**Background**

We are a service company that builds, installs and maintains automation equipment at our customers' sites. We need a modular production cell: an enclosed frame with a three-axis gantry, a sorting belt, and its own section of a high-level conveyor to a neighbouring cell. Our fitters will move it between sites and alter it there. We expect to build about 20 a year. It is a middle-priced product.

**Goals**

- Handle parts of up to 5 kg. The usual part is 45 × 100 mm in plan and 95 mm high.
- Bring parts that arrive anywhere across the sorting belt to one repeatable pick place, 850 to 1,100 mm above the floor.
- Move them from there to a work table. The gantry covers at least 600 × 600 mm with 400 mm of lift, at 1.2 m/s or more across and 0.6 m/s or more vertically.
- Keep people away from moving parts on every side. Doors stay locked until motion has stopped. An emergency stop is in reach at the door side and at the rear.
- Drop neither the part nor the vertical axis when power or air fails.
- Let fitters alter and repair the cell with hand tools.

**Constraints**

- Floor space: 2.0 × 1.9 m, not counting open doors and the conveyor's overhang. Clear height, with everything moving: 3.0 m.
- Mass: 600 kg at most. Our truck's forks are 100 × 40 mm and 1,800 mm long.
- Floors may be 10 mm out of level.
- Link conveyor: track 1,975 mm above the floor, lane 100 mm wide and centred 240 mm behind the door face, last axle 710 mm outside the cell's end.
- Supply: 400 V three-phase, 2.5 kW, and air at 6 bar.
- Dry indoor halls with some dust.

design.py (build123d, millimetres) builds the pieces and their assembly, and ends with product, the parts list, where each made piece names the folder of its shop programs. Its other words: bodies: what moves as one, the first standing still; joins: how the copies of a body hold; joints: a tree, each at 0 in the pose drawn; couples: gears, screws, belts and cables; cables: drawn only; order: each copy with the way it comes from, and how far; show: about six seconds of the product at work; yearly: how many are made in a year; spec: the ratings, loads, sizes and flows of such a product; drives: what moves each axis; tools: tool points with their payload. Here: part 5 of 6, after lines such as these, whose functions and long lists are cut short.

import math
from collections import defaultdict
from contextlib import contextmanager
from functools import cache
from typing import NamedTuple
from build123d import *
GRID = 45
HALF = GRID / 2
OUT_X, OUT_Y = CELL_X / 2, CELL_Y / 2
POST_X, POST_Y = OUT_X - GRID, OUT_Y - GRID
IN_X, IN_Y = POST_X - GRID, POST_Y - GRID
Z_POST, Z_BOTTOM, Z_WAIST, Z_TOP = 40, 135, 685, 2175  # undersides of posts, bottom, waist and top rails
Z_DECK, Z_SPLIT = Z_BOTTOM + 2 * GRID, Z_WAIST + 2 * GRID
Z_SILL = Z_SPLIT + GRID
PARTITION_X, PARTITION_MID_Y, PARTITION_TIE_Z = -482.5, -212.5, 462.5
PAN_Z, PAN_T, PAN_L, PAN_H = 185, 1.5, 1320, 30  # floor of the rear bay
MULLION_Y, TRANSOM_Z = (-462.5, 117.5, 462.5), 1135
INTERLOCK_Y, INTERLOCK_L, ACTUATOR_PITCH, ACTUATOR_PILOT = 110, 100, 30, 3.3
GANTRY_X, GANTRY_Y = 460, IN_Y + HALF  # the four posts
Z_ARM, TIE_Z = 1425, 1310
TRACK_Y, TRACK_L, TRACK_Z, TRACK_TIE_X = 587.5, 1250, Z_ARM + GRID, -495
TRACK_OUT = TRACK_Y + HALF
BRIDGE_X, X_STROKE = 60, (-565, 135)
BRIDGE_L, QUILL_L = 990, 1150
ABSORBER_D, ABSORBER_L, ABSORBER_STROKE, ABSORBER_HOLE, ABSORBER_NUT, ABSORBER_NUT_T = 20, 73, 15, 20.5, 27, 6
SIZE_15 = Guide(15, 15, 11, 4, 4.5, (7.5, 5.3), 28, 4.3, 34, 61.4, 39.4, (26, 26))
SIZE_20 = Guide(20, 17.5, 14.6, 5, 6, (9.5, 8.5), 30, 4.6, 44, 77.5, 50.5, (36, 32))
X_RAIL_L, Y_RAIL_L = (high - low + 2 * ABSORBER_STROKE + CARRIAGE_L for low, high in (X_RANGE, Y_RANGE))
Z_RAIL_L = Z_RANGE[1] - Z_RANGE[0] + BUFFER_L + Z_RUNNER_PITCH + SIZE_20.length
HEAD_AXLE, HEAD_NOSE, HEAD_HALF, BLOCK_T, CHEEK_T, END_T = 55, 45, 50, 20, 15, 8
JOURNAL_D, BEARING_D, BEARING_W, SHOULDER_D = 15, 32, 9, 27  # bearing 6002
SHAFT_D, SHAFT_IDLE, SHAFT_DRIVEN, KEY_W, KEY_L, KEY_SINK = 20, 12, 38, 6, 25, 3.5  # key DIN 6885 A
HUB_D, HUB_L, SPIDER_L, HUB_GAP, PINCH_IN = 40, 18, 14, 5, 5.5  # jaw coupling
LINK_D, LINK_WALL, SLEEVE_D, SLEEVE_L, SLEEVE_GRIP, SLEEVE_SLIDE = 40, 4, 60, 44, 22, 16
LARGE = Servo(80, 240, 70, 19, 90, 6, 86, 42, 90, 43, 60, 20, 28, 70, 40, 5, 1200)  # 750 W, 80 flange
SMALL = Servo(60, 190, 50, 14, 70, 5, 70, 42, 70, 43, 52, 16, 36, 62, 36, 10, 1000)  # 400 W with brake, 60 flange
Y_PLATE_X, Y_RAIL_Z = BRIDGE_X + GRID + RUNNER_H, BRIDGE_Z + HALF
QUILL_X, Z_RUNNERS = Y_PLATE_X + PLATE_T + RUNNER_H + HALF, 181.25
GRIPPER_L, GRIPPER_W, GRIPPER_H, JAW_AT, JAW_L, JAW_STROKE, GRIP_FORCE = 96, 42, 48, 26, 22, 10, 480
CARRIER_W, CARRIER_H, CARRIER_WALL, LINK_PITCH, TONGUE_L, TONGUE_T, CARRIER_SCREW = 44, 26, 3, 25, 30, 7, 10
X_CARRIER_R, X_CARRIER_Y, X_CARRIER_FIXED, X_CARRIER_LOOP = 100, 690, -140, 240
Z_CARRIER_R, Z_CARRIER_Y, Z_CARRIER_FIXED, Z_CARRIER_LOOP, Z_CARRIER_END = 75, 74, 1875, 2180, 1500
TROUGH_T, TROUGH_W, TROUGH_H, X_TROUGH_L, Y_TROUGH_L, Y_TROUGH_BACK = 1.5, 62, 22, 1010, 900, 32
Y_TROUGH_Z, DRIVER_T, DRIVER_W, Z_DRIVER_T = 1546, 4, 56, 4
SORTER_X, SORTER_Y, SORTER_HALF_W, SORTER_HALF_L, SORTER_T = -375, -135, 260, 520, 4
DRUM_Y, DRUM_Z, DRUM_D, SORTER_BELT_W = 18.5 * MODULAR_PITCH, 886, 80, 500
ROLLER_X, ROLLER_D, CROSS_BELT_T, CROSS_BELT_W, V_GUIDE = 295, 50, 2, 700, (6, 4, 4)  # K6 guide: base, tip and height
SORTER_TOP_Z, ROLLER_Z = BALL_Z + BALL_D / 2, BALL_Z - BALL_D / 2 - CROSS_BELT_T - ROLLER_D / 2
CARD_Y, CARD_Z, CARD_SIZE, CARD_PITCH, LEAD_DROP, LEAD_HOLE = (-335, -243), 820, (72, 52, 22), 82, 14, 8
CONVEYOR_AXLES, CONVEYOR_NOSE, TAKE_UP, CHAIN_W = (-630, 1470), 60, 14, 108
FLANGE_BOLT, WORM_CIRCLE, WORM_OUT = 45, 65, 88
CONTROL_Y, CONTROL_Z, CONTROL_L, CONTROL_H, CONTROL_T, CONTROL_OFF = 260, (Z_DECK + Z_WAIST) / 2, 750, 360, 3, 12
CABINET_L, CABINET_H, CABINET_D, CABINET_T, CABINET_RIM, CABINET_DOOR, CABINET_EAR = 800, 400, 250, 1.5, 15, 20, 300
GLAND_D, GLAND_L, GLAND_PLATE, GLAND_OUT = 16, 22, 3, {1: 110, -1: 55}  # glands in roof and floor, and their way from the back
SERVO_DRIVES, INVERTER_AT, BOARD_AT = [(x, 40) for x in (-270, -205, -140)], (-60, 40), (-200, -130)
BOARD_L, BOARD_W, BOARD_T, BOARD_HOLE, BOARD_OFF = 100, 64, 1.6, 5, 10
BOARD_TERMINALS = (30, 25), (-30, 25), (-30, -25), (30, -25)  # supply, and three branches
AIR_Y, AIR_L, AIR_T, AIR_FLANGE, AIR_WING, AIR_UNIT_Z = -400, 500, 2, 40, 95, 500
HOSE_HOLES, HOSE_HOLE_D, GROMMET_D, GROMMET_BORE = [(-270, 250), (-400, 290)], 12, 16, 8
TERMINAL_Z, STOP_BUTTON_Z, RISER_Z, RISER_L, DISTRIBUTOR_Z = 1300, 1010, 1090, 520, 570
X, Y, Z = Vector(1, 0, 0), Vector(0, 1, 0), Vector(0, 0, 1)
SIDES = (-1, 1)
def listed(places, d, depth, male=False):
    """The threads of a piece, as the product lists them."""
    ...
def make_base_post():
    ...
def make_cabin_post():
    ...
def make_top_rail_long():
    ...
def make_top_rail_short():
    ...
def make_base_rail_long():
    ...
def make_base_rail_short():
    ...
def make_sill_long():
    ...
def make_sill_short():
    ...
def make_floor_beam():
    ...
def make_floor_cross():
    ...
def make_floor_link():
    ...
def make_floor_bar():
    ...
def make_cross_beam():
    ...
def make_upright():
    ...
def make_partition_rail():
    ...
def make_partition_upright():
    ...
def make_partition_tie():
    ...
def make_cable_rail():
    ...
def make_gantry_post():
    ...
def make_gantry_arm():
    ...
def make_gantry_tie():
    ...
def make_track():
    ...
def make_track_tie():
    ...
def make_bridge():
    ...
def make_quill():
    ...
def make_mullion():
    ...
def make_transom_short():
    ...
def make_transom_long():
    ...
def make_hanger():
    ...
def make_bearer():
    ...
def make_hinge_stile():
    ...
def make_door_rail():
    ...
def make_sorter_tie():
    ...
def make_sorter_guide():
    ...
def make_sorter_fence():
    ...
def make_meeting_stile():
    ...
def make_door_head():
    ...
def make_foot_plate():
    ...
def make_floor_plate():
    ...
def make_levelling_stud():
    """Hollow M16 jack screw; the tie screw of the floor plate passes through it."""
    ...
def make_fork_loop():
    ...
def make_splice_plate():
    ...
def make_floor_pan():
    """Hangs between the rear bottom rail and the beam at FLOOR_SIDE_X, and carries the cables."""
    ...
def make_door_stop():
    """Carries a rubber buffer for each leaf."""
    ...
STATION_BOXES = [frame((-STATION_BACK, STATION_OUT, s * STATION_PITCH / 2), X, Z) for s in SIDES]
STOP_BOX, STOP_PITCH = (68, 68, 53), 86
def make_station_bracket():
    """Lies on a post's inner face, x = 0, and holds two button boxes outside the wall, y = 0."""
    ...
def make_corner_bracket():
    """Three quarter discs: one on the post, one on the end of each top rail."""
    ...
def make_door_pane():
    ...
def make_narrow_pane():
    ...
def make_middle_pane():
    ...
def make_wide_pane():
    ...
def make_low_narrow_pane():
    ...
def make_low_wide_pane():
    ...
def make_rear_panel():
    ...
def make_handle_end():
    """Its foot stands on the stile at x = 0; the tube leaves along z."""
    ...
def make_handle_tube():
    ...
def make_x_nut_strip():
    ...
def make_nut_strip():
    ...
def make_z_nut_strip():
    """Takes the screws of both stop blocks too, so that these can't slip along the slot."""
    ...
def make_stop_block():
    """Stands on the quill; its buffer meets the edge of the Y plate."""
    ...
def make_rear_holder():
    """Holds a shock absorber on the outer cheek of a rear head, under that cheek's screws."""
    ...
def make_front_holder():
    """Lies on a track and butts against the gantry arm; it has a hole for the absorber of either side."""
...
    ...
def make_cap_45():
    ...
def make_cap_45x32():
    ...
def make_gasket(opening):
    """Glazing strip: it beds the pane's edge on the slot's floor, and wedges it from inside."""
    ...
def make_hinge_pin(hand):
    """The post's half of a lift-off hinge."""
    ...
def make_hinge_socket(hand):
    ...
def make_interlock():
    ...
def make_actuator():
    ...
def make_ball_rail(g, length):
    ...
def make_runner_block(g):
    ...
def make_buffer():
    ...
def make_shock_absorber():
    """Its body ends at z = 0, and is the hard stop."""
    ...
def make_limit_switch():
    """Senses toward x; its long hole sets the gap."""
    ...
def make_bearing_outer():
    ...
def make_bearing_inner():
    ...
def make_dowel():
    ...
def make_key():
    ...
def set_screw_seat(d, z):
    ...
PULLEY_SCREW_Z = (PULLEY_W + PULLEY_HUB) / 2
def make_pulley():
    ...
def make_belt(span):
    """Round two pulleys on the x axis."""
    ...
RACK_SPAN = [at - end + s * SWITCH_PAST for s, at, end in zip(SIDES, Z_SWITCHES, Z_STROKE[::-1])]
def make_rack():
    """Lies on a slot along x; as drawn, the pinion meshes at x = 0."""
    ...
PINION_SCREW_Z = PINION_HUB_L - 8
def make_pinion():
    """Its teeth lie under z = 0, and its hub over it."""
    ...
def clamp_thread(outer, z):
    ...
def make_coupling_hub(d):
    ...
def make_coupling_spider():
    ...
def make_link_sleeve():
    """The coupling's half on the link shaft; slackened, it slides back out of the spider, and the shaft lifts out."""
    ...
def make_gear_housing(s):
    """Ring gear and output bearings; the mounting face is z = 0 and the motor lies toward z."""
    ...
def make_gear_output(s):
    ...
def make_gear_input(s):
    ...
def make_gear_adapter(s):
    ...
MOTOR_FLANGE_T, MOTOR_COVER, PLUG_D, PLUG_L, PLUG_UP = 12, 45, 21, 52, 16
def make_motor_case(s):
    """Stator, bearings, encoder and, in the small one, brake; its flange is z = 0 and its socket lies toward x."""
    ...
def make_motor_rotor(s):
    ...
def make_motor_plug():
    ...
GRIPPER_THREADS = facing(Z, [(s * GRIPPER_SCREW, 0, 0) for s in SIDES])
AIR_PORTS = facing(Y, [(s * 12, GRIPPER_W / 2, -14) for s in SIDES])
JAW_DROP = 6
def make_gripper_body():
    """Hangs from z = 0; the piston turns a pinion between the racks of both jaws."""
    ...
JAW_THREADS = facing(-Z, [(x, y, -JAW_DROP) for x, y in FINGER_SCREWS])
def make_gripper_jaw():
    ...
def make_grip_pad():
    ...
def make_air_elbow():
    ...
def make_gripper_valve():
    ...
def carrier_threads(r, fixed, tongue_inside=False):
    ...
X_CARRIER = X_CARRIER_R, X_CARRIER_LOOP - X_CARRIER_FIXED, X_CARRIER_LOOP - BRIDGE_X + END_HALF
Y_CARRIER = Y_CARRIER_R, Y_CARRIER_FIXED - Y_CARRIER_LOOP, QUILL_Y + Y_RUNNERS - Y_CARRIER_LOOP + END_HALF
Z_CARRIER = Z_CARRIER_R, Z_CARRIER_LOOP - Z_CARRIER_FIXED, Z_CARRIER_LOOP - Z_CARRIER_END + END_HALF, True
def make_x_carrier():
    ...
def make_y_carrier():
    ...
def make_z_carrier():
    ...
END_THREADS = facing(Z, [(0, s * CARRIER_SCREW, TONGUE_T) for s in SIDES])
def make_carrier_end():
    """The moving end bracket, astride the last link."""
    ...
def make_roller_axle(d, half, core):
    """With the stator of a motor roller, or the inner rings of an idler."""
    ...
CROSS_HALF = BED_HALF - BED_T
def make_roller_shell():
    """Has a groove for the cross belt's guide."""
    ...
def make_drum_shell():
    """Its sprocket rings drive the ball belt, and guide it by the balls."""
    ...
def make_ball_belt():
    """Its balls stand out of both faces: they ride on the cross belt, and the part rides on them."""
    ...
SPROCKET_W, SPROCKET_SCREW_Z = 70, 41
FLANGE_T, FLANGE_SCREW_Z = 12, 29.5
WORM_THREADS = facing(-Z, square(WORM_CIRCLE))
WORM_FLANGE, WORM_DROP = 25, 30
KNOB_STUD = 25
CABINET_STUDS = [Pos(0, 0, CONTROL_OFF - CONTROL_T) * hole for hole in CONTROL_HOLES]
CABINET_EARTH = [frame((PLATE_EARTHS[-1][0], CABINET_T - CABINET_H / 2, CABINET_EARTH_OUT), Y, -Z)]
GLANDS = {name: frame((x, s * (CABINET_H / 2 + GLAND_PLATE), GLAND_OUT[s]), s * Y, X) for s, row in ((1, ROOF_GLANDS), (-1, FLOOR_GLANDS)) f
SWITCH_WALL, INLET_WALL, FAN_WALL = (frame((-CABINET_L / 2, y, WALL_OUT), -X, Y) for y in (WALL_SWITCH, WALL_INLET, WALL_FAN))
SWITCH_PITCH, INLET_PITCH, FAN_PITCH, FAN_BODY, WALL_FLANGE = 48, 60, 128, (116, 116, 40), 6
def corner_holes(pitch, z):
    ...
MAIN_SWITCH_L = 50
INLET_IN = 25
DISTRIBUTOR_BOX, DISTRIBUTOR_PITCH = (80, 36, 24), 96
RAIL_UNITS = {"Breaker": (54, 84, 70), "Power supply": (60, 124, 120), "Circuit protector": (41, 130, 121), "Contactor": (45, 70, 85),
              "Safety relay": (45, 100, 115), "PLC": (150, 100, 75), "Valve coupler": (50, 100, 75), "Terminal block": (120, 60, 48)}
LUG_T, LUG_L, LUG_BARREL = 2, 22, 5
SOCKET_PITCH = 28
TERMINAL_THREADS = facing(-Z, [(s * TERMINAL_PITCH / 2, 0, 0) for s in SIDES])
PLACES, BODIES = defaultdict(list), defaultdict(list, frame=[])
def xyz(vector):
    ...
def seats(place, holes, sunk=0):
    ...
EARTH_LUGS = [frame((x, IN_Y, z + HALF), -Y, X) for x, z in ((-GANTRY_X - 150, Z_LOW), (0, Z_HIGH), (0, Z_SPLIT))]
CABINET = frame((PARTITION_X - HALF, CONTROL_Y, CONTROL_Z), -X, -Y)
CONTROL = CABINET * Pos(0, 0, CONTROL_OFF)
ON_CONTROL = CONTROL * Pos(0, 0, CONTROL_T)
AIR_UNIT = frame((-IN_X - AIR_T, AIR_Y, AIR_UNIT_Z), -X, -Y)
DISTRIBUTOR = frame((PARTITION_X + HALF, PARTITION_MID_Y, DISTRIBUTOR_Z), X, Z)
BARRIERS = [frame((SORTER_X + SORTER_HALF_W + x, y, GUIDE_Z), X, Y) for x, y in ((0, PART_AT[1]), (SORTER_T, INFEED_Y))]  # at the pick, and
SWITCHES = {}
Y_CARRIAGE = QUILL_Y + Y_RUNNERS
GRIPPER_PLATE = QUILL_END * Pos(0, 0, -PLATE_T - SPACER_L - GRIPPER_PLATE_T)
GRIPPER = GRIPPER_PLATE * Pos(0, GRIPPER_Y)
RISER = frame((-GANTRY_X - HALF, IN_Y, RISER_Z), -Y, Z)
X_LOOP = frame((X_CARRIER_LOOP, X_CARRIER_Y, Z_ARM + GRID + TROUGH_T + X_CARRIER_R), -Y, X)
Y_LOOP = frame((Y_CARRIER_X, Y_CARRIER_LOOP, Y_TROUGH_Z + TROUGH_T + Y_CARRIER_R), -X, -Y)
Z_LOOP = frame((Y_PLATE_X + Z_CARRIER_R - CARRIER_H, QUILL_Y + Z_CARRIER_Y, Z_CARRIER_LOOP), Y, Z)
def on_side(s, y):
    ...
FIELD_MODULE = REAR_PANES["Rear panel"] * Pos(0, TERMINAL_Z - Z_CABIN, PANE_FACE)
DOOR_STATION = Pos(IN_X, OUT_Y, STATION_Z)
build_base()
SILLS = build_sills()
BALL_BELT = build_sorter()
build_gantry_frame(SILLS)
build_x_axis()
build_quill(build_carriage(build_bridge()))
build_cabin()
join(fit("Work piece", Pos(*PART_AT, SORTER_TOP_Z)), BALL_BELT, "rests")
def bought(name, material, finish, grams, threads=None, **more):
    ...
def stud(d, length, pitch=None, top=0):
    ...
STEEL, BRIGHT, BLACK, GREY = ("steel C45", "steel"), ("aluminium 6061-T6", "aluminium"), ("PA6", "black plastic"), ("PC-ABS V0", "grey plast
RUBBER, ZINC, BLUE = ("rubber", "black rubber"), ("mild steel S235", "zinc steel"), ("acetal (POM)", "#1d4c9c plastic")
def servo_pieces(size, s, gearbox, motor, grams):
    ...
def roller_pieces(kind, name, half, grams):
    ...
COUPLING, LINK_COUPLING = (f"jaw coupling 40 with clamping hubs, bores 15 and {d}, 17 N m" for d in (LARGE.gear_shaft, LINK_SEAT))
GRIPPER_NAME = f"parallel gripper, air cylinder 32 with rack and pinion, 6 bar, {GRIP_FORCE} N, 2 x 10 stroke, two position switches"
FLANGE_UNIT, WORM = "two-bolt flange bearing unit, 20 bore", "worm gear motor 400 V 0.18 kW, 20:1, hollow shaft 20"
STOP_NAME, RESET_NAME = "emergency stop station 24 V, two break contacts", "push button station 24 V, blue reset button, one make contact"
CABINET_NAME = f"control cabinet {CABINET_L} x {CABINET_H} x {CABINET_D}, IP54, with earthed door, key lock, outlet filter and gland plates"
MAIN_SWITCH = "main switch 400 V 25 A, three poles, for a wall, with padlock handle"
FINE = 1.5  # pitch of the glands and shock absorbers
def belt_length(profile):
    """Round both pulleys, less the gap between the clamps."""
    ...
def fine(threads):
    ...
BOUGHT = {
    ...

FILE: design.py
    "Absorber nut": bought("lock nut M20 x 1.5, 27 across, for the shock absorber", *ZINC, 15, [{**stud(ABSORBER_D, 0, FINE, ABSORBER_NUT_T)[0], "male": False}]),
    "Limit switch": bought("inductive limit switch 24 V PNP, 4 mm on all metals", *BLACK, 25),
    "Pulley": bought("timing pulley HTD 5M, 30 teeth, 25 mm belt, bore 20 with keyway", *BRIGHT, 112, listed(set_screw_seat(SHAFT_D, PULLEY_SCREW_Z), 4, 6)),
    "X belt": bought(f"timing belt HTD 5M, 25 wide, steel cord, open length {belt_length(TRACK_L)}", *RUBBER, 290),
    "Y belt": bought(f"timing belt HTD 5M, 25 wide, steel cord, open length {belt_length(BRIDGE_L)}", *RUBBER, 240),
    "Rack": bought(f"rack module 1.5, 19 x 19 x {RACK_SPAN[1] - RACK_SPAN[0]}, hardened, with counterbores for M6", "steel C45", "blackened steel", 1700),
    "Pinion": bought("spur pinion module 1.5, 32 teeth, hardened, bore 16 with keyway", *STEEL, 290, listed(set_screw_seat(SMALL.gear_shaft, PINION_SCREW_Z), 4, 6)),
    "Coupling hub 15": bought(COUPLING, *BRIGHT, 62, clamp_thread(HUB_D, HUB_L / 2)),
    "Coupling hub 20": bought(COUPLING, *BRIGHT, 56, clamp_thread(HUB_D, HUB_L / 2)),
    "Coupling spider": bought(COUPLING, "TPU", "red plastic", 9),
    "Link hub": bought(LINK_COUPLING, *BRIGHT, 62, clamp_thread(HUB_D, HUB_L / 2)),
    "Link sleeve": bought(LINK_COUPLING, *BRIGHT, 210, clamp_thread(SLEEVE_D, SLEEVE_GRIP / 2)),
    "Link spider": bought(LINK_COUPLING, "TPU", "red plastic", 9),
    **servo_pieces("Large", LARGE, "planetary gearbox 80, 5:1, 50 N m", "AC servo motor 230 V 750 W, 2.4 N m, 3000 rpm, absolute encoder", (1100, 600, 450, 200, 2400, 800)),
    **servo_pieces("Small", SMALL, "planetary gearbox 70, 10:1, 15 N m, 24 N m peak, 1700 N radial at mid-shaft", "AC servo motor 230 V 400 W, 1.3 N m, 3000 rpm, absolute encoder, 24 V holding brake", (750, 300, 290, 120, 1400, 400)),
    "Motor plug": bought("hybrid motor plug, keyed, power and feedback", "zinc", "nickel", 90, stud(16, 9)),
    "Gripper body": bought(GRIPPER_NAME, *BRIGHT, 520, listed(GRIPPER_THREADS, 5, 10) + listed(AIR_PORTS, 5, 5)),
    "Gripper jaw": bought(GRIPPER_NAME, *STEEL, 85, listed(JAW_THREADS, 4, JAW_DROP - 0.5)),
    "Grip pad": bought("self-adhesive gripping pad 40 x 27 x 1.5", "rubber NBR", "black rubber", 2),
    "Air elbow": bought("push-in air elbow M5 for 6 mm tube", *BLACK, 5, stud(5, 4)),
    "Gripper valve": bought("5/2 air valve 24 V 1 W, bistable, with check valve", *BLACK, 40),
    **{f"{axis} carrier": bought(f"energy chain 26 x 44, R{r - CARRIER_H / 2:g}, fixed end with brass inserts and cable ties", *BLACK, round(0.5 * (fixed + moving + 3 * r)), listed(carrier_threads(r, fixed, *inside), 5, TONGUE_T))
       for axis, (r, fixed, moving, *inside) in zip("XYZ", (X_CARRIER, Y_CARRIER, Z_CARRIER))},
    "Carrier end": bought("end bracket for energy chain 26 x 44, with brass inserts and cable ties", *BLACK, 15, listed(END_THREADS, 5, TONGUE_T)),
    **roller_pieces("Drum motor", "drum motor 80 x 520 with sprocket rings of 12 teeth, 24 V 60 W with gear, 3 N m", SORTER_HALF_W, (2900, 2200)),
    **roller_pieces("Idler drum", "idler drum 80 x 520 with sprocket rings of 12 teeth", SORTER_HALF_W, (1200, 2200)),
    **roller_pieces("Motor roller", "motor roller 50 x 725 with K6 groove, 24 V 50 W with gear, 2 N m", CROSS_HALF, (1700, 1300)),
    **roller_pieces("Idler roller", "idler roller 50 x 725 with K6 groove", CROSS_HALF, (900, 1300)),
    "Ball belt": bought("modular belt chain on hinge rods, pitch 25, 86 links, with free balls of 14, 500 wide", *BLUE, 7400),
    "Cross belt": bought("flat conveyor belt 700 wide, with K6 guide and hook lacing", *RUBBER, 2200),
    "Roller card": bought("motor roller driver 24 V 5 A", "PC-ABS V0", "light grey plastic", 70),
    "Light barrier": bought("laser distance sensor 24 V, 10 to 600 mm, on its bracket", *BLACK, 35),
    "Work piece": bought("demonstration part", "PLA", "#e8480f plastic", 90, prop=True),
    "Conveyor chain": bought("modular belt chain on hinge rods, pitch 25, 180 links, 108 wide", *BLUE, 3400),
    "Sprocket": bought("sprocket drum for the modular belt, pitch 25, 12 teeth, bore 20 with keyway", *BLACK, 400, listed(set_screw_seat(SHAFT_D, SPROCKET_SCREW_Z), 4, 6)),
    "Flange housing": bought(FLANGE_UNIT, "cast iron", "black paint", 330),
    "Flange insert": bought(FLANGE_UNIT, *STEEL, 150, listed(set_screw_seat(SHAFT_D, FLANGE_SCREW_Z), 4, 6)),
    "Worm motor": bought(WORM, "aluminium A380", "#8d9094 paint", 5200, listed(WORM_THREADS, 6, 12)),
    "Worm wheel": bought(WORM, *STEEL, 450),
    "Star knob": bought("star knob 40 with stud M8 x 25", *BLACK, 25, stud(8, KNOB_STUD)),
    "Servo drive": bought("servo drive 230 V 6 A, 18 A peak, quick stop, braking resistor, dynamic brake, safe torque off, brake output", "PC-ABS V0", "dark grey plastic", 1500),
    "Inverter": bought("frequency inverter 400 V 0.37 kW, safe torque off", "PC-ABS V0", "dark grey plastic", 1200),
    "Cabinet": bought(CABINET_NAME, "mild steel S235", "light grey paint", 12400, listed(CABINET_STUDS, 6, CONTROL_OFF - CABINET_T) + fine(listed(GLANDS.values(), GLAND_D, GLAND_PLATE + CABINET_T))),
    "Cabinet door": bought(CABINET_NAME, "mild steel S235", "light grey paint", 4400),
    "Cable gland": bought("cable gland M16 x 1.5, for 4 to 10 mm", "PA6", "grey plastic", 7, stud(GLAND_D, 8, FINE)),
    "Filter fan": bought("filter fan 120, 24 V 0.2 A, 55 m3/h", *GREY, 420),
    "Distributor": bought("passive sensor distributor 24 V, three M12 sockets", *BLACK, 90),
    "Supply socket": bought("supply inlet IEC 60309, 400 V 16 A, five poles", "PA6", "red plastic", 190),

    "Main switch": bought(MAIN_SWITCH, *BLACK, 170, listed(corner_holes(SWITCH_PITCH, -CABINET_T), 4, 12)),
    "Switch handle": bought(MAIN_SWITCH, "PA6", "red plastic", 45),
    "Breaker": bought("circuit breaker 400 V C16, three poles", *GREY, 350),
    "Power supply": bought("power supply 230 V to 24 V 20 A", *BRIGHT, 1000),
    "Circuit protector": bought("electronic circuit protector 24 V, eight channels, each set from 1 to 10 A", *GREY, 280),
    "Contactor": bought("contactor 400 V 12 A, four poles, coil 24 V, linked contacts", *GREY, 380),
    "Safety relay": bought("safety relay 24 V, two channels, monitored reset, instant and delayed contacts, 0.3 s", "PC-ABS V0", "#e0a800 plastic", 350),
    "PLC": bought("PLC 24 V with motion bus, 16 inputs and 16 outputs", *GREY, 600),
    "Valve coupler": bought("output module 24 V, 8 x 2 A", *GREY, 200),
    "Terminal block": bought("terminal row 400 V 24 A, 20 ways", *GREY, 220),
    "Mounting rail": bought("top hat rail 35 x 7.5 to EN 60715", *ZINC, 135),
    "Cable duct": bought("slotted wiring duct 40 x 60", "PVC", "grey plastic", 120),
    "Riser duct": bought("slotted wiring duct 40 x 60, holes for M6", "PVC", "grey plastic", 170),
    "Cable clip": bought("cable clip 30 for M6", *BLACK, 4),
    "Earth lug": bought("earth lug: ring terminal M6 for 6 mm2 with captive toothed lock washer", "copper", "brass", 4),
    "Standoff": bought("hexagon standoff M3 x 10, male and female", "brass C360", "brass", 2, stud(3, 6) + listed([Pos(0, 0, BOARD_OFF)], 3, 6)),
    "Air unit": bought("air service unit 6 bar: lockable valve, filter regulator, 24 V dump valve", *BRIGHT, 1100),
    "Grommet": bought("rubber grommet for a 12 mm hole, 12 x 8, 2 mm panel", *RUBBER, 0.95, flexible=True),
    "Field module": bought("field I/O module 24 V, M12 sockets for bus, sensor supply, output supply and seven ports, brass inserts", *BLACK, 350, listed(TERMINAL_THREADS, 5, 10)),
    "Stop box": bought(STOP_NAME, "PC", "#e0a800 plastic", 150),
    "Stop button": bought(STOP_NAME, "PC", "red plastic", 40),
    "Reset box": bought(RESET_NAME, "PC", "grey plastic", 150),
    "Reset button": bought(RESET_NAME, "PC", "blue plastic", 25),
}


# ======================================================================== Cables and hoses


def leg(on, *points, bend=45):
    return [(on, Vector(point), bend) for point in points]


def cable(d, finish, *legs):
    """A run through the corner points of its legs, with each corner rounded."""
    corners = [corner for part in legs for corner in part]
    ways = [b[1] - a[1] for a, b in zip(corners, corners[1:])]
    through = [(*corners[0][:2], ways[0])]
    for (on, point, bend), before, after in zip(corners[1:], ways, ways[1:]):
        reach = min(bend, before.length / 2, after.length / 2)
        through += [(on, point - before.normalized() * reach, before), (on, point + after.normalized() * reach, after)]
    through.append((*corners[-1][:2], ways[-1]))
    kept = [b for a, b in zip([None, *through], through) if not a or (a[1] - b[1]).length > 1]
    return {"d": d, "finish": finish, "through": [[on, xyz(point), xyz(way.normalized())] for on, point, way in kept]}


def in_carrier(loop, sizes, lane, host, moves, layer=0):
    """Through a cable carrier, lane off its middle and layer toward the inside of its bend."""
    r, fixed, moving = sizes[0] - CARRIER_H / 2 - layer, sizes[1] + TONGUE_L + 10, sizes[2] + 35
    at = [(loop * Pos(x, y, lane)).position for x, y in ((-fixed - 25, -r), (r, -r), (r, r), (-moving, r))]
    return leg(host, at[0], bend=30) + leg(host, *at[1:3], bend=r) + leg(moves, at[3], bend=30)


def on_plate(x, y, z):
    return (ON_CONTROL * Pos(x, y, z)).position


def unit_top(piece, across=0, side=1, out=0):
    """The terminals on the upper or lower face of a unit on a mounting rail."""
    return (PLACES[piece][0] * Pos(across, side * (RAIL_UNITS[piece][1] / 2 + out), 30)).position


def wire(d, finish, start, end, rise=30, front=135):
    """A lead on the control plate, between two (point, side) terminals."""
    ends = [[point, point + Z * side * rise, Vector(CONTROL.position.X - front, point.Y, point.Z + side * rise)] for point, side in (start, end)]
    return cable(d, finish, leg("frame", *ends[0], *ends[1][::-1], bend=15))


def gland_at(name, out=GLAND_L + 15):
    return (CABINET * GLANDS[name] * Pos(0, 0, out)).position


def leaving(start, side, name, front=0):
    """From a terminal out through its gland, straight or in front of the units."""
    lifted, inside = start + Z * side * 12, gland_at(name, -30)
    detour = [Vector(CONTROL.position.X - front, point.Y, point.Z) for point in (lifted, inside)] if front else []
    return leg("frame", start, lifted, *detour, inside, bend=15)


def plug_tail(k, out=0):
    return (PLACES["Motor plug"][k] * Pos(0, 0, PLUG_L + out)).position


def up_the_riser(start, x, y, top):
    """From the base through the duct on the far gantry post."""
    return leg("frame", (start.X, start.Y, Z_WAIST + 45), (x, y, Z_WAIST + 80), (x, y, top), bend=35)


def to_x_trough(start, lane):
    x, y, top = -GANTRY_X - 105 - 1.2 * lane, IN_Y - 30 - 1.2 * lane, Z_ARM - 28
    return up_the_riser(start, RISER.position.X, y, top) + leg("frame", (x, y, top), (x, X_CARRIER_Y - lane, Z_ARM + 10), (x, X_CARRIER_Y - lane, X_LOOP.position.Z - X_CARRIER_R + CARRIER_H / 2), bend=35)


def onto_bridge(lane, layer=0):
    crossing = leg("bridge", (lane - 45, TRACK_OUT + 20, 1645 - layer), (lane - 45, BRIDGE_L / 2, 1590 - layer), bend=30)
    return in_carrier(X_LOOP, X_CARRIER, lane, "frame", "bridge", layer) + crossing


def onto_carriage(lane, layer=0):
    trough = leg("bridge", (Y_CARRIER_X + lane, Y_TROUGH_L / 2 - 20, Y_TROUGH_Z + TROUGH_T + CARRIER_H / 2 + layer), bend=30)
    return onto_bridge(lane, layer) + trough + in_carrier(Y_LOOP, Y_CARRIER, -lane, "bridge", "carriage", layer)


def from_module(k, lane, layer):
    """From the field module's upper row into the X trough."""
    socket, x, z = MODULE[k] + Z * SOCKET_PITCH, -GANTRY_X - 140 - 6 * k, X_LOOP.position.Z - X_CARRIER_R + CARRIER_H / 2 + layer
    return leg("frame", socket, (x, socket.Y, socket.Z), (x, X_CARRIER_Y - lane, TIE_Z + 80), (x, X_CARRIER_Y - lane, z), bend=25)


def to_gripper(lane, belly, end):
    """Through all three carriers, and in a loop beside the quill to the valve."""
    y, low = Z_LOOP.position.Y + lane, GRIPPER_PLATE.position.Z + 25
    climb = leg("carriage", (Y_CARRIER_X + lane, y, 1736), (Z_LOOP.position.X - Z_CARRIER_R + CARRIER_H / 2, y, 1751), bend=30)
    hanging = leg("quill", (QUILL_X + 48, y + belly, low + 20), (QUILL_X + 48, y - 40, low - 15), (QUILL_X + 48, end.Y, end.Z), end)
    return onto_carriage(lane) + climb + in_carrier(Z_LOOP, Z_CARRIER, lane, "carriage", "quill") + hanging


def terminal(k, off=0):
    """Ways 0 and 1 bring the roller cards their power, 2 and 3 their bus, and 4 supplies the distributor and takes its signals to the PLC."""
    return unit_top("Terminal block", 24 * k - 42 + off, -1)


def from_terminals(k):
    """Out of the cabinet's floor, under the partition, and up its middle upright in the clipped bundle."""
    x, y, low, out = PARTITION_X + HALF + 12 + 8 * (k % 2), PARTITION_MID_Y + HALF - 8 + 8 * (k // 2), PAN_Z + 10 + 8 * (k % 2), gland_at(k)
    way = leg("frame", (out.X, out.Y, low), (out.X + 40 - 10 * k, out.Y - 50, low), (out.X + 40 - 10 * k, y, low), (x, y, low), bend=25)
    return leaving(terminal(k), -1, k) + way


def to_sorter(k, start, end, *onward):
    """Along the cable rail, up the near upright, and on to the sorter."""
    x, off = PARTITION_X + HALF + 12 + 8 * (k % 2), 8 * (k // 2)
    level, near, high = PARTITION_TIE_Z + HALF - 8 + off, off - IN_Y - 8, Z_WAIST - 20 - 8 * (k % 2)
    return leg("frame", (x, start.Y, level), (x, near, level), (x, near, high), (end.X + 50, -IN_Y + 60 + off, high), (end.X + 50, end.Y, Z_SPLIT + 10), (end.X + 50, end.Y, end.Z), end) + leg("frame", *onward, bend=15)


def under_the_roof(start, off, *points):
    """In clips up the far rear post, and along the far and the door side's top rails."""
    x, y = 1.5 * off - 590, IN_Y - 8 - abs(off) / 2
    return leg("frame", (start.X, start.Y, Z_WAIST + 45), (x, start.Y + 40, Z_WAIST + 105), (x, y - 50, Z_WAIST + 130), (off - POST_X, y, Z_SILL + 150), (off - POST_X, y, Z_TOP - 40 - off),
               (30 - IN_X + off, y, Z_TOP - 40 - off), (30 - IN_X + off, y, ROOF_Z - off), (IN_X - IN_Y + y, y, ROOF_Z - off), *points, bend=35)


def to_module(name, k):
    """From a gland up to the field module's lower row."""
    start = gland_at(name)
    return leg("frame", (start.X, start.Y, Z_SILL), (-660 + 8 * k, MODULE[k].Y, 1150), MODULE[k] + X * 50, MODULE[k], bend=25)


ORANGE, BLACK_LEAD, GREY_LEAD, GREEN_LEAD, HOSE, EARTH = "#e06a10 rubber", "black rubber", "grey rubber", "#2f8f3a rubber", "#1f6fd0 plastic", "#9bb52a rubber"
BLUE_LEAD, ROOF_Z = "#1f3f9f rubber", Z_TOP + GRID
DRIVE_OUT = [leaving(on_plate(x, y + size[1] / 2, GLAND_OUT[1] - CONTROL_OFF - CONTROL_T), 1, name) for name, (_, (x, y), size) in zip(("x", "y", "z", "conveyor"), EARED_UNITS)]
DRIVE_IN = [(on_plate(x, y - SERVO_DRIVE_SIZE[1] / 2, 100), -1) for x, y in SERVO_DRIVES] + [(on_plate(INVERTER_AT[0], INVERTER_AT[1] - INVERTER_SIZE[1] / 2, 100), -1)]
INLET, MAINS, FAN = ((CABINET * wall * Pos(0, y, -depth)).position for wall, y, depth in ((INLET_WALL, 0, INLET_IN), (SWITCH_WALL, 0, CABINET_T + MAIN_SWITCH_L), (FAN_WALL, 57, FAN_BODY[2])))
BOARD_IN, BOARD_OUT, *BRANCHES = (on_plate(BOARD_AT[0] + x, BOARD_AT[1] + y, BOARD_OFF + 6) for x, y in BOARD_TERMINALS)
CONTACTOR_IN, CONTACTOR_OUT = ([(place * Pos(0, s * RAIL_UNITS["Contactor"][1] / 2, 30)).position for place in PLACES["Contactor"]] for s in (1, -1))
VALVE = (PLACES["Gripper valve"][0] * Pos(11, 0, 14)).position
AIR_OUT = (AIR_UNIT * Pos(AIR_UNIT_SIZE[0] / 2, 20, 30)).position
CARDS = [(place * Pos(0, 0, CARD_SIZE[2])).position for place in PLACES["Roller card"]]
MODULE = [(FIELD_MODULE * Pos(k * SOCKET_PITCH, -SOCKET_PITCH / 2, 40)).position for k in range(-2, 3)]
WORM_BOX = (on_side(-1, CONVEYOR_AXLES[0]) * Pos(-120, 42, (WORM_FLANGE + WORM_OUT) / 2)).position
DRUM_END, ROLLER_END = Vector(SORTER_X + SORTER_HALF_W, SORTER_Y - DRUM_Y, DRUM_Z - LEAD_DROP), Vector(SORTER_X + ROLLER_X, SORTER_Y - CROSS_HALF, ROLLER_Z - LEAD_DROP)
LUGS, PLATE_LUGS, (CABINET_LUG,) = ([(lug * Pos(LUG_L, 0, LUG_BARREL / 2 + 0.5)).position for lug in lugs] for lugs in (EARTH_LUGS, seats(CONTROL, EARTH_HOLES), seats(CABINET, CABINET_EARTH)))
GRIPPER_SWITCHES = (GRIPPER * Pos(-GRIPPER_L / 2, 0, -12)).position
SENSORS = [(barrier * Pos(-18, 27, -10)).position for barrier in BARRIERS]
PORTS = [(DISTRIBUTOR * Pos(x, 0, DISTRIBUTOR_BOX[2] + 10)).position for x in (-24, 0, 24)]
RESET_BOX, DOOR_BOX = ((DOOR_STATION * box * Pos(0, 0, STOP_BOX[2] / 2)).position for box in STATION_BOXES)

# Electrics
# All mains gear is in the locked cabinet; its main switch is worked from outside, at the far wall.
# 400 V, 3 x 16 A with neutral and earth: supply socket, main switch and breaker; from there the 24 V supply, and two contactors in series that feed all drives.
# 230 V, one phase each: three servo drives, 6 A and 18 A peak. An orange hybrid cable, 4 x 0.75 mm2 with an encoder pair and a brake pair, runs from each
#   to the keyed plug of its motor: X and Y take 4.2 A and 13 A peak, Z takes 2.8 A and 8.5 A. The Z drive switches the brake, 24 V 0.4 A, through the same cable.
# 400 V: the inverter feeds the conveyor's motor, 0.6 A, through a black cable of 4 x 1.5 mm2.
# 24 V, 20 A, split by the circuit protector: 1 A for the filter fan, 1 A for the sensor board, 2 A for the PLC, 4 A for the safety relay and the drives' logic, and 10 A,
#   through both contactors' fourth poles, for the roller cards; these drive the drum motor, 2.5 A and 5 A peak, and the motor roller, 2.1 A and 4.2 A peak.
#   Black cables bring their power, green ones the bus.
# 24 V, 1 A: the sensor board fuses the sensor supply of the field module and of the distributor, which joins both light barriers to the PLC. The field module reads
#   the limit and slow-down switches and, through one multicore, the gripper's two position switches; through the same multicore it switches the gripper's valve, 0.05 A.
# 24 V from the safety relay's instant contacts, and from nowhere else: the output module, which switches the dump valve, 0.05 A, and the field module's outputs.
# Stop circuit, two channels, stop category 1: both stop buttons and both interlocks open the safety relay. At once it makes the drives brake at 8 m/s2,
#   which takes X from full speed to rest in 0.14 m and 0.19 s, tells the PLC, vents the air and cuts off the gripper's valve, which stays as it is; its check valve keeps the grip.
#   After 0.3 s it takes the torque off all drives and drops both contactors and the Z brake. Only then can the PLC unlock the doors, 0.3 A each, through the interlocks' cable.
#   The relay closes again only on the reset button beside the doors. Without mains the drives short their motors, which brakes them.
# Earth: from the socket to a stud on the control plate, which earths the drives and rails on it; from two more studs to the cabinet and to a lug on the base,
#   and by a strap to the cabin; each motor has an earth core in its cable. The doors carry nothing live.
CABLES = [
    cable(10, ORANGE, DRIVE_OUT[0], up_the_riser(gland_at("x"), RISER.position.X - 11.5, IN_Y - 50, Z_ARM - 43),
          leg("frame", (-560, 470, Z_ARM - 43), (-742, 420, Z_ARM - 43), (-742, 340, plug_tail(0).Z), plug_tail(0, 70), plug_tail(0))),
    cable(10, ORANGE, DRIVE_OUT[1], to_x_trough(gland_at("y"), -13), in_carrier(X_LOOP, X_CARRIER, -13, "frame", "bridge"),
          leg("bridge", (-56, TRACK_OUT + 30, 1645), (-56, BRIDGE_L / 2, 1556), (-56, -530, 1556), (-20, -530, 1546), (290, -530, 1546), (330, -497, 1580), (345, -497, plug_tail(1).Z), plug_tail(1, 70), plug_tail(1))),
    cable(10, ORANGE, DRIVE_OUT[2], to_x_trough(gland_at("z"), -2), onto_carriage(-2), leg("carriage", (Y_CARRIER_X, Y_CARRIAGE + 70, 1760), plug_tail(2, 70) + Y * 90, plug_tail(2, 70), plug_tail(2))),
    cable(6, GREY_LEAD, from_module(4, 7, 0), to_gripper(7, 10, VALVE + Z * 5)),
    cable(4, GREY_LEAD, leg("quill", VALVE - X * 22, VALVE - X * 55, GRIPPER_SWITCHES + Vector(-20, -26, 0), GRIPPER_SWITCHES - X * 20, GRIPPER_SWITCHES, bend=12)),
    cable(6, HOSE, leg("frame", AIR_OUT, AIR_OUT - Y * 70, (AIR_OUT.X - 20, AIR_OUT.Y - 70, HOSE_HOLES[0][1]), (-IN_X - 60, *HOSE_HOLES[0]), (-IN_X + 30, *HOSE_HOLES[0]), (-IN_X + 30, -180, Z_DECK + 12), (-IN_X + 14, IN_Y + 5, Z_DECK + 12),
                       (-IN_X + 14, IN_Y + 5, Z_WAIST - 14), (-IN_X + 30, 620, Z_WAIST - 14), (-560, 620, Z_WAIST - 14), bend=25), to_x_trough(Vector(-560, 620), 14), to_gripper(14, 45, VALVE - Z * 5)),
    # the supply hose, whose free end lies in the base
    cable(8, HOSE, leg("frame", AIR_OUT + Y * AIR_UNIT_SIZE[0], AIR_OUT + Y * (AIR_UNIT_SIZE[0] + 60), (-IN_X - 70, AIR_Y + 130, HOSE_HOLES[1][1]), (-IN_X - 70, *HOSE_HOLES[1]), (-IN_X + 40, *HOSE_HOLES[1]), bend=30),
          leg("frame", (-IN_X + 40, -290, 290), (-IN_X + 40, -290, 400), (-IN_X + 40, -560, 420), (-IN_X + 40, -640, 520), bend=60)),
    *[cable(6, HOSE, leg("quill", VALVE + Vector(s * 6 - 11, 0, 10), VALVE + Vector(s * 6 - 11, 0, 45), (QUILL_X + s * 45, 250, VALVE.Z + 45), (QUILL_X + s * 45, 265, tail.Z), tail + Y * 36, tail, bend=20))
      for s, tail in zip(SIDES, [(place * Pos(0, 18, 12)).position for place in PLACES["Air elbow"]])],
    *[cable(d, finish, from_terminals(k), to_sorter(k, from_terminals(k)[-1][1], CARDS[k % 2] + Y * (10 * (k // 2) - 5))) for k, (d, finish) in enumerate(((7, BLACK_LEAD), (7, BLACK_LEAD), (6, GREEN_LEAD), (6, GREEN_LEAD)))],
    cable(6, BLACK_LEAD, from_terminals(4), leg("frame", from_terminals(4)[-1][1] + Z * 260, PORTS[0] + Vector(50, 20, -40), PORTS[0] + X * 50, PORTS[0], bend=25)),
    *[cable(4, GREY_LEAD, leg("frame", port, port + X * (40 + 20 * k), port + Vector(40 + 20 * k, -45, -40), bend=25), to_sorter(4 + k, port - Y * 75, sensor + Vector(70, -40, 0), sensor - Y * 40, sensor))
      for k, (port, sensor) in enumerate(zip(PORTS[1:], SENSORS))],
    cable(6, BLACK_LEAD, leg("frame", CARDS[0] - Z * 12, CARDS[0] + Vector(25, 0, -12), DRUM_END + Vector(45, 0, -70), DRUM_END + X * 45, DRUM_END, bend=20)),
    cable(6, BLACK_LEAD, leg("frame", CARDS[1] + Z * 12, CARDS[1] + Vector(30, 0, 12), ROLLER_END + Vector(20, -40, -45), ROLLER_END - Y * 40, ROLLER_END, bend=20)),
    cable(8, BLACK_LEAD, DRIVE_OUT[3], under_the_roof(gland_at("conveyor"), 0, (IN_X - 8, WORM_BOX.Y, ROOF_Z), (WORM_BOX.X, WORM_BOX.Y, ROOF_Z), WORM_BOX)),
    cable(6, ORANGE, leaving(unit_top("Safety relay", -14), 1, "locks"), under_the_roof(gland_at("locks"), -8, (IN_X - 12, INTERLOCK_Y + 110, ROOF_Z + 8), (IN_X - 16, INTERLOCK_Y + 90, Z_TOP - 35),
                                                                                        (IN_X + HALF, INTERLOCK_Y + 70, Z_TOP - 35), (IN_X + HALF, INTERLOCK_Y + 28, Z_TOP - 35))),
    cable(6, ORANGE, leg("frame", *[(x, s * y, Z_TOP - 35) for s in SIDES for x, y in ((IN_X + HALF, INTERLOCK_Y - 28), (IN_X + HALF, 68), (IN_X - 5, 68))[::-s]], bend=12)),
    cable(6, GREY_LEAD, leaving(unit_top("Safety relay"), 1, "doors"), under_the_roof(gland_at("doors"), 8, (IN_X - 12, IN_Y - 12, Z_TOP - 40), (IN_X - 4, IN_Y - 16, Z_TOP - 80), (IN_X - 4, IN_Y - 16, 1370),
                                                                                       (DOOR_BOX.X, IN_Y, 1340), (DOOR_BOX.X, DOOR_BOX.Y + 22, 1340), DOOR_BOX + Vector(0, 22, STOP_BOX[0] / 2))),
    cable(6, GREY_LEAD, leg("frame", DOOR_BOX + Vector(0, 22, -STOP_BOX[0] / 2), RESET_BOX + Vector(0, 22, STOP_BOX[0] / 2))),
    cable(6, GREY_LEAD, leaving(unit_top("Safety relay", 14), 1, "rear"), leg("frame", gland_at("rear", 55), gland_at("rear", 55) - Y * 60, (gland_at("rear").X, -135, Z_WAIST - 20), (-OUT_X - 25, -135, Z_WAIST - 20),
                                                                              (-OUT_X - 25, MULLION_Y[0] + 24, Z_WAIST - 20), (-OUT_X - 25, MULLION_Y[0] + 24, STOP_BUTTON_Z - STOP_BOX[0] / 2), bend=25)),
    cable(6, GREEN_LEAD, leaving(unit_top("PLC", -60), 1, "bus", 205), to_module("bus", 0)),
    cable(6, GREY_LEAD, leaving(BOARD_OUT, 1, "module", 170), to_module("module", 3)),
    cable(6, GREY_LEAD, leaving(unit_top("Safety relay", -20), 1, "valve", 170), to_module("valve", 4)),
    *[cable(4, GREY_LEAD, leg("frame", MODULE[1 + k], MODULE[1 + k] + X * 50, (-640, TRACK_Y, Z_ARM - 20 - 6 * k), (at.X, TRACK_Y, Z_ARM - 20 - 6 * k), (at.X, at.Y, Z_ARM - 45), at, bend=15)) for k, at in enumerate(SWITCHES["x"])],
    # each slow-down switch shares the four cores of its limit switch
    *[cable(4, GREY_LEAD, leg("frame", a, a - Z * 25, b - Z * 25, b, bend=15)) for a, b in zip(SWITCHES["slow"], SWITCHES["x"])],
    *[cable(4, GREY_LEAD, from_module(k, lane, 5), onto_bridge(lane, 5), leg("bridge", (lane - 35, 465, 1565), (lane - 35, 465, 1524), (lane - 10, 410, 1524), (BRIDGE_X, 0.9 * at.Y, 1524), (at.X, at.Y, 1524), at, bend=12))
      for k, lane, at in zip((0, 1), (7, 14), SWITCHES["y"])],
    *[cable(4, GREY_LEAD, from_module(k, lane, -4), onto_carriage(lane, -4),
            leg("carriage", (Y_CARRIER_X + lane, Y_CARRIAGE + 70, z), (60, Y_CARRIAGE + 60, z), (Y_PLATE_X - 20, at.Y - 70, z), (Y_PLATE_X - 20, at.Y - 70, at.Z), at - Y * 70, at, bend=15))
      for k, lane, z, at in zip((2, 3), (10.5, 17), (1712, 1717), SWITCHES["z"])],
    cable(9, BLACK_LEAD, leg("frame", INLET, INLET - Y * 45, MAINS + Vector(0, -19, -15), MAINS - Z * 15, bend=18)),
    cable(9, BLACK_LEAD, leg("frame", MAINS + X * -15, MAINS + Vector(-15, -18, 0), MAINS + Vector(-85, -18, 0), on_plate(47, 46, 180), unit_top("Breaker", side=-1, out=20), unit_top("Breaker", side=-1), bend=18)),
    cable(4, BLUE_LEAD, leg("frame", FAN, FAN - Y * 25, FAN + Vector(-100, -25, 0), unit_top("Circuit protector", 16, -1, 12) - X * 158, unit_top("Circuit protector", 16, -1, 12), unit_top("Circuit protector", 16, -1), bend=12)),
    wire(7, BLACK_LEAD, (unit_top("Breaker", -10), 1), (CONTACTOR_IN[0] - Y * 8, 1), front=70),
    wire(5, BLACK_LEAD, (unit_top("Breaker", 10), 1), (unit_top("Power supply"), 1), 20, 50),
    wire(7, BLACK_LEAD, (CONTACTOR_OUT[0], -1), (CONTACTOR_OUT[1], -1), front=60),
    *[wire(7, BLACK_LEAD, (CONTACTOR_IN[1] + Y * (18 - 8 * k), 1), end, front=165 + 8 * k) for k, end in enumerate(DRIVE_IN)],
    *[wire(4, BLUE_LEAD, (unit_top("Circuit protector", 8 * k - 16, -1), -1), end, 15, 135 + 5 * k)
      for k, end in enumerate([(BOARD_IN, 1), (unit_top("PLC"), 1), (CONTACTOR_IN[0] + Y * 12, 1), (unit_top("Safety relay", side=-1), -1)])],
    *[wire(4, finish, (unit_top("Safety relay", x, -1), -1), (unit_top(piece, 15), 1), 15, 125) for finish, x, piece in ((BLUE_LEAD, 18, "Valve coupler"), (GREY_LEAD, -16, "PLC"))],
    *[wire(4, BLUE_LEAD, (CONTACTOR_IN[1] - Y * (16 + 4 * k), 1), (terminal(k, 2), -1), 15, 130 + 6 * k) for k in range(2)],
    *[wire(4, BLUE_LEAD, (branch, -1), (terminal(4, 2 - 12 * k), -1), 20, 90 + 6 * k) for k, branch in enumerate(BRANCHES)],
    *[wire(4, GREY_LEAD, (unit_top("Safety relay", 9 - 4.5 * k, -1), -1), (coil - Y * 14, -1), 20, 50 + 20 * k) for k, coil in enumerate(CONTACTOR_OUT[::-1])],
    wire(5, GREY_LEAD, (unit_top("Safety relay", -7, -1), -1), (DRIVE_IN[-1][0] + Y * 24, -1), 25, 150),  # quick stop, safe torque off and logic supply, looped from drive to drive
    *[wire(5, GREY_LEAD, (a[0] + Y * 22, -1), (b[0] - Y * 22, -1), 30, 85) for a, b in zip(DRIVE_IN[1:], DRIVE_IN)],
    wire(5, GREEN_LEAD, (unit_top("PLC", 60), 1), (unit_top("Valve coupler", -18), 1), 15, 60),
    *[wire(5, GREEN_LEAD, (unit_top("PLC", 12 * k, -1), -1), (terminal(k, 2), -1), 12, 92 + 6 * k) for k in (2, 3)],
    *[wire(5, GREEN_LEAD, (a[0] + Y * 15, -1), (b[0] - Y * 15, -1), 20, 120) for a, b in zip(DRIVE_IN[1:], DRIVE_IN)],
    wire(5, GREEN_LEAD, (unit_top("PLC", -40), 1), (DRIVE_IN[-1][0] - Y * 15, -1), 15, 120),
    cable(4, GREY_LEAD, leaving(unit_top("Valve coupler", side=-1), -1, "air"), leg("frame", gland_at("air", 45), gland_at("air", 45) - X * 60, (-IN_X + 40, -60, Z_DECK + 18), (-IN_X - 60, -100, Z_DECK + 18), (-IN_X - 60, -180, Z_DECK + 18),
                                                                                    (-IN_X - 60, AIR_Y + 130, AIR_UNIT_Z + 110), (AIR_OUT.X, AIR_Y - 45, AIR_UNIT_Z + 110), (AIR_OUT.X, AIR_Y - 45, AIR_UNIT_Z + 75), bend=20)),
    cable(5, EARTH, leg("frame", PLATE_LUGS[1], PLATE_LUGS[1] - Z * 25, gland_at("earth", -45), gland_at("earth", 50), LUGS[0] + Vector(50, -30, 0), LUGS[0] + X * 40, LUGS[0], bend=20)),
    cable(5, EARTH, leg("frame", LUGS[1], LUGS[1] + X * 40, LUGS[2] + X * 40, LUGS[2], bend=20)),
    cable(5, EARTH, leg("frame", INLET + X * 14, (INLET.X + 14, PLATE_LUGS[0].Y, INLET.Z), (PLATE_LUGS[0].X, PLATE_LUGS[0].Y, INLET.Z), PLATE_LUGS[0], bend=20)),
    cable(5, EARTH, leg("frame", PLATE_LUGS[2], PLATE_LUGS[2] - Z * 40, CABINET_LUG + X * 40, CABINET_LUG, bend=20)),
    wire(5, BLUE_LEAD, (unit_top("Power supply", 20), 1), (unit_top("Circuit protector"), 1), 25, 190),
    wire(4, GREY_LEAD, (terminal(4, -2), -1), (unit_top("PLC", 48, -1), -1), 25, 116),  # both light barriers' signals
]


def copies(piece, shape):
    return [place * shape for place in PLACES[piece]]


if __name__ == "__main__":
    assembly = Compound(children=[
        *copies("Base post", make_base_post()),  # Base post
        *copies("Cabin post", make_cabin_post()),  # Cabin post
        *copies("Top rail long", make_top_rail_long()),  # Top rail long
        *copies("Top rail short", make_top_rail_short()),  # Top rail short
        *copies("Base rail long", make_base_rail_long()),  # Base rail long
        *copies("Base rail short", make_base_rail_short()),  # Base rail short
        *copies("Sill long", make_sill_long()),  # Sill long
        *copies("Sill short", make_sill_short()),  # Sill short
        *copies("Floor beam", make_floor_beam()),  # Floor beam
        *copies("Floor cross", make_floor_cross()),  # Floor cross
        *copies("Floor link", make_floor_link()),  # Floor link
        *copies("Floor bar", make_floor_bar()),  # Floor bar
        *copies("Cross beam", make_cross_beam()),  # Cross beam
        *copies("Upright", make_upright()),  # Upright
        *copies("Partition rail", make_partition_rail()),  # Partition rail
        *copies("Partition upright", make_partition_upright()),  # Partition upright
        *copies("Partition tie", make_partition_tie()),  # Partition tie
        *copies("Cable rail", make_cable_rail()),  # Cable rail
        *copies("Gantry post", make_gantry_post()),  # Gantry post
        *copies("Gantry arm", make_gantry_arm()),  # Gantry arm
        *copies("Gantry tie", make_gantry_tie()),  # Gantry tie
        *copies("Track", make_track()),  # Track
        *copies("Track tie", make_track_tie()),  # Track tie
        *copies("Bridge", make_bridge()),  # Bridge
        *copies("Quill", make_quill()),  # Quill
        *copies("Mullion", make_mullion()),  # Mullion
        *copies("Transom short", make_transom_short()),  # Transom short
        *copies("Transom long", make_transom_long()),  # Transom long
        *copies("Hanger", make_hanger()),  # Hanger
        *copies("Bearer", make_bearer()),  # Bearer
        *copies("Hinge stile", make_hinge_stile()),  # Hinge stile
        *copies("Meeting stile", make_meeting_stile()),  # Meeting stile
        *copies("Door rail", make_door_rail()),  # Door rail
        *copies("Door head", make_door_head()),  # Door head
        *copies("Sorter tie", make_sorter_tie()),  # Sorter tie
        *copies("Sorter guide", make_sorter_guide()),  # Sorter guide
        *copies("Sorter fence", make_sorter_fence()),  # Sorter fence
        *copies("Handle tube", make_handle_tube()),  # Handle tube
        *copies("Link shaft", make_link_shaft()),  # Link shaft
        *copies("Stop block", make_stop_block()),  # Stop block
        *copies("X head block", make_x_head_block()),  # X head block
        *copies("Y head block", make_y_head_block()),  # Y head block
        *copies("Cheek", make_cheek()),  # Cheek
        *copies("X end plate", make_x_end_plate()),  # X end plate
        *copies("Y end plate", make_y_end_plate()),  # Y end plate
        *copies("Bell", make_bell()),  # Bell
        *copies("Belt clamp", make_belt_clamp()),  # Belt clamp
        *copies("X side plate", make_x_side_plate()),  # X side plate
        *copies("X deck", make_x_deck()),  # X deck
        *copies("Y plate", make_y_plate()),  # Y plate
        *copies("Y belt arm", make_y_belt_arm()),  # Y belt arm
        *copies("Quill foot", make_quill_foot()),  # Quill foot
        *copies("Spacer", make_spacer()),  # Spacer
        *copies("Gripper plate", make_gripper_plate()),  # Gripper plate
        *copies("Finger", make_finger()),  # Finger
        *copies("Cross bar", make_cross_bar()),  # Cross bar
        *copies("Tension block", make_tension_block()),  # Tension block
        *copies("Pinion housing", make_pinion_housing()),  # Pinion housing
        *copies("Y idler block", make_y_idler_block()),  # Y idler block
        *copies("Rear holder", make_rear_holder()),  # Rear holder
        *copies("Front holder", make_front_holder()),  # Front holder
        *copies("Door stop", make_door_stop()),  # Door stop
        *copies("Bed rail", make_bed_rail()),  # Bed rail
        *copies("Splice plate", make_splice_plate()),  # Splice plate
        *copies("X trough", make_x_trough()),  # X trough
        *copies("Y trough", make_y_trough()),  # Y trough
        *copies("X driver", make_x_driver()),  # X driver
        *copies("Y driver", make_y_driver()),  # Y driver
        *copies("Z driver", make_z_driver()),  # Z driver
        *copies("Sorter side", make_sorter_side()),  # Sorter side
        *copies("Air panel", make_air_panel()),  # Air panel
        *copies("X head cover", make_x_head_cover()),  # X head cover
        *copies("Y head cover", make_y_head_cover()),  # Y head cover
        *copies("Station bracket", make_station_bracket()),  # Station bracket
        *copies("Front cover", make_front_cover()),  # Front cover
        *copies("End cover", make_end_cover()),  # End cover
        *copies("Floor pan", make_floor_pan()),  # Floor pan
        *copies("Foot plate", make_foot_plate()),  # Foot plate
        *copies("Floor plate", make_floor_plate()),  # Floor plate

        *copies("Fork loop", make_fork_loop()),  # Fork loop
        *copies("X nut strip", make_x_nut_strip()),  # X nut strip
        *copies("Nut strip", make_nut_strip()),  # Nut strip
        *copies("Z nut strip", make_z_nut_strip()),  # Z nut strip
        *copies("Control plate", make_control_plate()),  # Control plate
        *copies("Levelling stud", make_levelling_stud()),  # Levelling stud
        *copies("Corner bracket", make_corner_bracket()),  # Corner bracket
        *copies("Support plate", make_support_plate()),  # Support plate
        *copies("Joint plate", make_joint_plate()),  # Joint plate
        *copies("X drive shaft", make_x_drive_shaft()),  # X drive shaft
        *copies("X idler shaft", make_x_idler_shaft()),  # X idler shaft
        *copies("Y drive shaft", make_y_drive_shaft()),  # Y drive shaft
        *copies("Y idler shaft", make_y_idler_shaft()),  # Y idler shaft
        *copies("Conveyor drive shaft", make_conveyor_drive_shaft()),  # Conveyor drive shaft
        *copies("Conveyor idler shaft", make_conveyor_idler_shaft()),  # Conveyor idler shaft
        *copies("Guide rod", make_guide_rod()),  # Guide rod
        *copies("Slider bed", make_slider_bed()),  # Slider bed
        *copies("Sorter hood", make_sorter_hood()),  # Sorter hood
        *copies("Conveyor side", make_conveyor_side()),  # Conveyor side
        *copies("Side guide", make_side_guide()),  # Side guide
        *copies("Door pane", make_door_pane()),  # Door pane
        *copies("Narrow pane", make_narrow_pane()),  # Narrow pane
        *copies("Middle pane", make_middle_pane()),  # Middle pane
        *copies("Wide pane", make_wide_pane()),  # Wide pane
        *copies("Low narrow pane", make_low_narrow_pane()),  # Low narrow pane
        *copies("Low wide pane", make_low_wide_pane()),  # Low wide pane
        *copies("Rear panel", make_rear_panel()),  # Rear panel
        *copies("Wear strip", make_wear_strip()),  # Wear strip
        *copies("Return strip", make_return_strip()),  # Return strip
        *copies("Handle end", make_handle_end()),  # Handle end
        *copies("Guide bracket", make_guide_bracket()),  # Guide bracket
        *copies("Nest", make_nest()),  # Nest
        *copies("End stop", make_end_stop()),  # End stop
        *copies("Sensor board", make_sensor_board()),  # Sensor board
        *copies("Handle screw", make_button_screw(6, 50)),  # Handle screw
        *copies("Washer", make_washer()),  # Washer
        *copies("Washer M8", make_washer_m8()),  # Washer M8
        *copies("Wide washer", make_wide_washer()),  # Wide washer
        *copies("Tapping screw", make_tapping_screw()),  # Tapping screw
        *copies("Locking nut M4", make_nut(4, 7, 3.2, 1.8)),  # Locking nut M4
        *copies("Locking nut M6", make_nut(6, 10, 5.2, 1.8)),  # Locking nut M6
        *copies("Locking nut M8", make_nut(8, 13, 6.8, 2.4)),  # Locking nut M8
        *copies("Locking nut M10", make_nut(10, 16, 8.4, 3)),  # Locking nut M10
        *copies("Lock nut M16", make_nut(16, 24, 8)),  # Lock nut M16
        *copies("Lock nut M8", make_nut(8, 13, 4)),  # Lock nut M8
        *copies("Sleeve", make_sleeve()),  # Sleeve
        *copies("Eye bolt", make_eye_bolt()),  # Eye bolt
        *copies("Dowel", make_dowel()),  # Dowel
        *copies("Bearing outer", make_bearing_outer()),  # Bearing outer
        *copies("Bearing inner", make_bearing_inner()),  # Bearing inner
        *copies("Key", make_key()),  # Key
        *copies("Connector", make_connector()),  # Connector
        *copies("Hammer nut", make_hammer_nut()),  # Hammer nut
        *copies("Gusset", make_gusset()),  # Gusset
        *copies("Bright gusset", make_gusset()),  # Bright gusset
        *copies("End cap 45", make_cap_45()),  # End cap 45
        *copies("End cap 45x90", make_cap_45x90()),  # End cap 45x90
        *copies("End cap 45x32", make_cap_45x32()),  # End cap 45x32
        *copies("Door pane gasket", make_gasket("Door pane")),  # Door pane gasket
        *copies("Narrow pane gasket", make_gasket("Narrow pane")),  # Narrow pane gasket
        *copies("Middle pane gasket", make_gasket("Middle pane")),  # Middle pane gasket
        *copies("Wide pane gasket", make_gasket("Wide pane")),  # Wide pane gasket
        *copies("Low narrow pane gasket", make_gasket("Low narrow pane")),  # Low narrow pane gasket
        *copies("Low wide pane gasket", make_gasket("Low wide pane")),  # Low wide pane gasket
        *copies("Rear panel gasket", make_gasket("Rear panel")),  # Rear panel gasket
        *copies("Hinge pin left", make_hinge_pin(-1)),  # Hinge pin left
        *copies("Hinge pin right", make_hinge_pin(1)),  # Hinge pin right
        *copies("Hinge socket left", make_hinge_socket(-1)),  # Hinge socket left
        *copies("Hinge socket right", make_hinge_socket(1)),  # Hinge socket right
        *copies("Interlock", make_interlock()),  # Interlock
        *copies("Actuator", make_actuator()),  # Actuator
        *copies("X ball rail", make_ball_rail(SIZE_15, X_RAIL_L)),  # X ball rail
        *copies("Ball rail", make_ball_rail(SIZE_20, Y_RAIL_L)),  # Ball rail
        *copies("Z ball rail", make_ball_rail(SIZE_20, Z_RAIL_L)),  # Z ball rail
        *copies("X runner block", make_runner_block(SIZE_15)),  # X runner block
        *copies("Runner block", make_runner_block(SIZE_20)),  # Runner block
        *copies("Buffer", make_buffer()),  # Buffer
        *copies("Shock absorber", make_shock_absorber()),  # Shock absorber
        *copies("Absorber nut", make_nut(ABSORBER_D, ABSORBER_NUT, ABSORBER_NUT_T)),  # Absorber nut
        *copies("Limit switch", make_limit_switch()),  # Limit switch
        *copies("Pulley", make_pulley()),  # Pulley
        *copies("X belt", make_belt(TRACK_L + 2 * HEAD_AXLE)),  # X belt
        *copies("Y belt", make_belt(BRIDGE_L + 2 * HEAD_AXLE)),  # Y belt
        *copies("Rack", make_rack()),  # Rack
        *copies("Pinion", make_pinion()),  # Pinion
        *copies("Coupling hub 15", make_coupling_hub(JOURNAL_D)),  # Coupling hub 15
        *copies("Coupling hub 20", make_coupling_hub(LARGE.gear_shaft)),  # Coupling hub 20
        *copies("Coupling spider", make_coupling_spider()),  # Coupling spider
        *copies("Link sleeve", make_link_sleeve()),  # Link sleeve
        *copies("Link hub", make_coupling_hub(JOURNAL_D)),  # Link hub
        *copies("Link spider", make_coupling_spider()),  # Link spider
        *copies("Large gear housing", make_gear_housing(LARGE)),  # Large gear housing
        *copies("Large gear adapter", make_gear_adapter(LARGE)),  # Large gear adapter
        *copies("Large gear output", make_gear_output(LARGE)),  # Large gear output
        *copies("Large gear input", make_gear_input(LARGE)),  # Large gear input
        *copies("Large motor case", make_motor_case(LARGE)),  # Large motor case
        *copies("Large motor rotor", make_motor_rotor(LARGE)),  # Large motor rotor
        *copies("Small gear housing", make_gear_housing(SMALL)),  # Small gear housing
        *copies("Small gear adapter", make_gear_adapter(SMALL)),  # Small gear adapter
        *copies("Small gear output", make_gear_output(SMALL)),  # Small gear output
        *copies("Small gear input", make_gear_input(SMALL)),  # Small gear input
        *copies("Small motor case", make_motor_case(SMALL)),  # Small motor case
        *copies("Small motor rotor", make_motor_rotor(SMALL)),  # Small motor rotor
        *copies("Motor plug", make_motor_plug()),  # Motor plug
        *copies("Gripper body", make_gripper_body()),  # Gripper body
        *copies("Gripper jaw", make_gripper_jaw()),  # Gripper jaw
        *copies("Grip pad", make_grip_pad()),  # Grip pad
        *copies("Air elbow", make_air_elbow()),  # Air elbow
        *copies("Gripper valve", make_gripper_valve()),  # Gripper valve
        *copies("X carrier", make_x_carrier()),  # X carrier
        *copies("Y carrier", make_y_carrier()),  # Y carrier
        *copies("Z carrier", make_z_carrier()),  # Z carrier
        *copies("Carrier end", make_carrier_end()),  # Carrier end
        *copies("Drum motor axle", make_roller_axle(DRUM_D, SORTER_HALF_W, 200)),  # Drum motor axle
        *copies("Drum motor shell", make_drum_shell()),  # Drum motor shell
        *copies("Idler drum axle", make_roller_axle(DRUM_D, SORTER_HALF_W, 14)),  # Idler drum axle
        *copies("Idler drum shell", make_drum_shell()),  # Idler drum shell
        *copies("Motor roller axle", make_roller_axle(ROLLER_D, CROSS_HALF, 200)),  # Motor roller axle
        *copies("Motor roller shell", make_roller_shell()),  # Motor roller shell
        *copies("Idler roller axle", make_roller_axle(ROLLER_D, CROSS_HALF, 14)),  # Idler roller axle
        *copies("Idler roller shell", make_roller_shell()),  # Idler roller shell
        *copies("Ball belt", make_ball_belt()),  # Ball belt
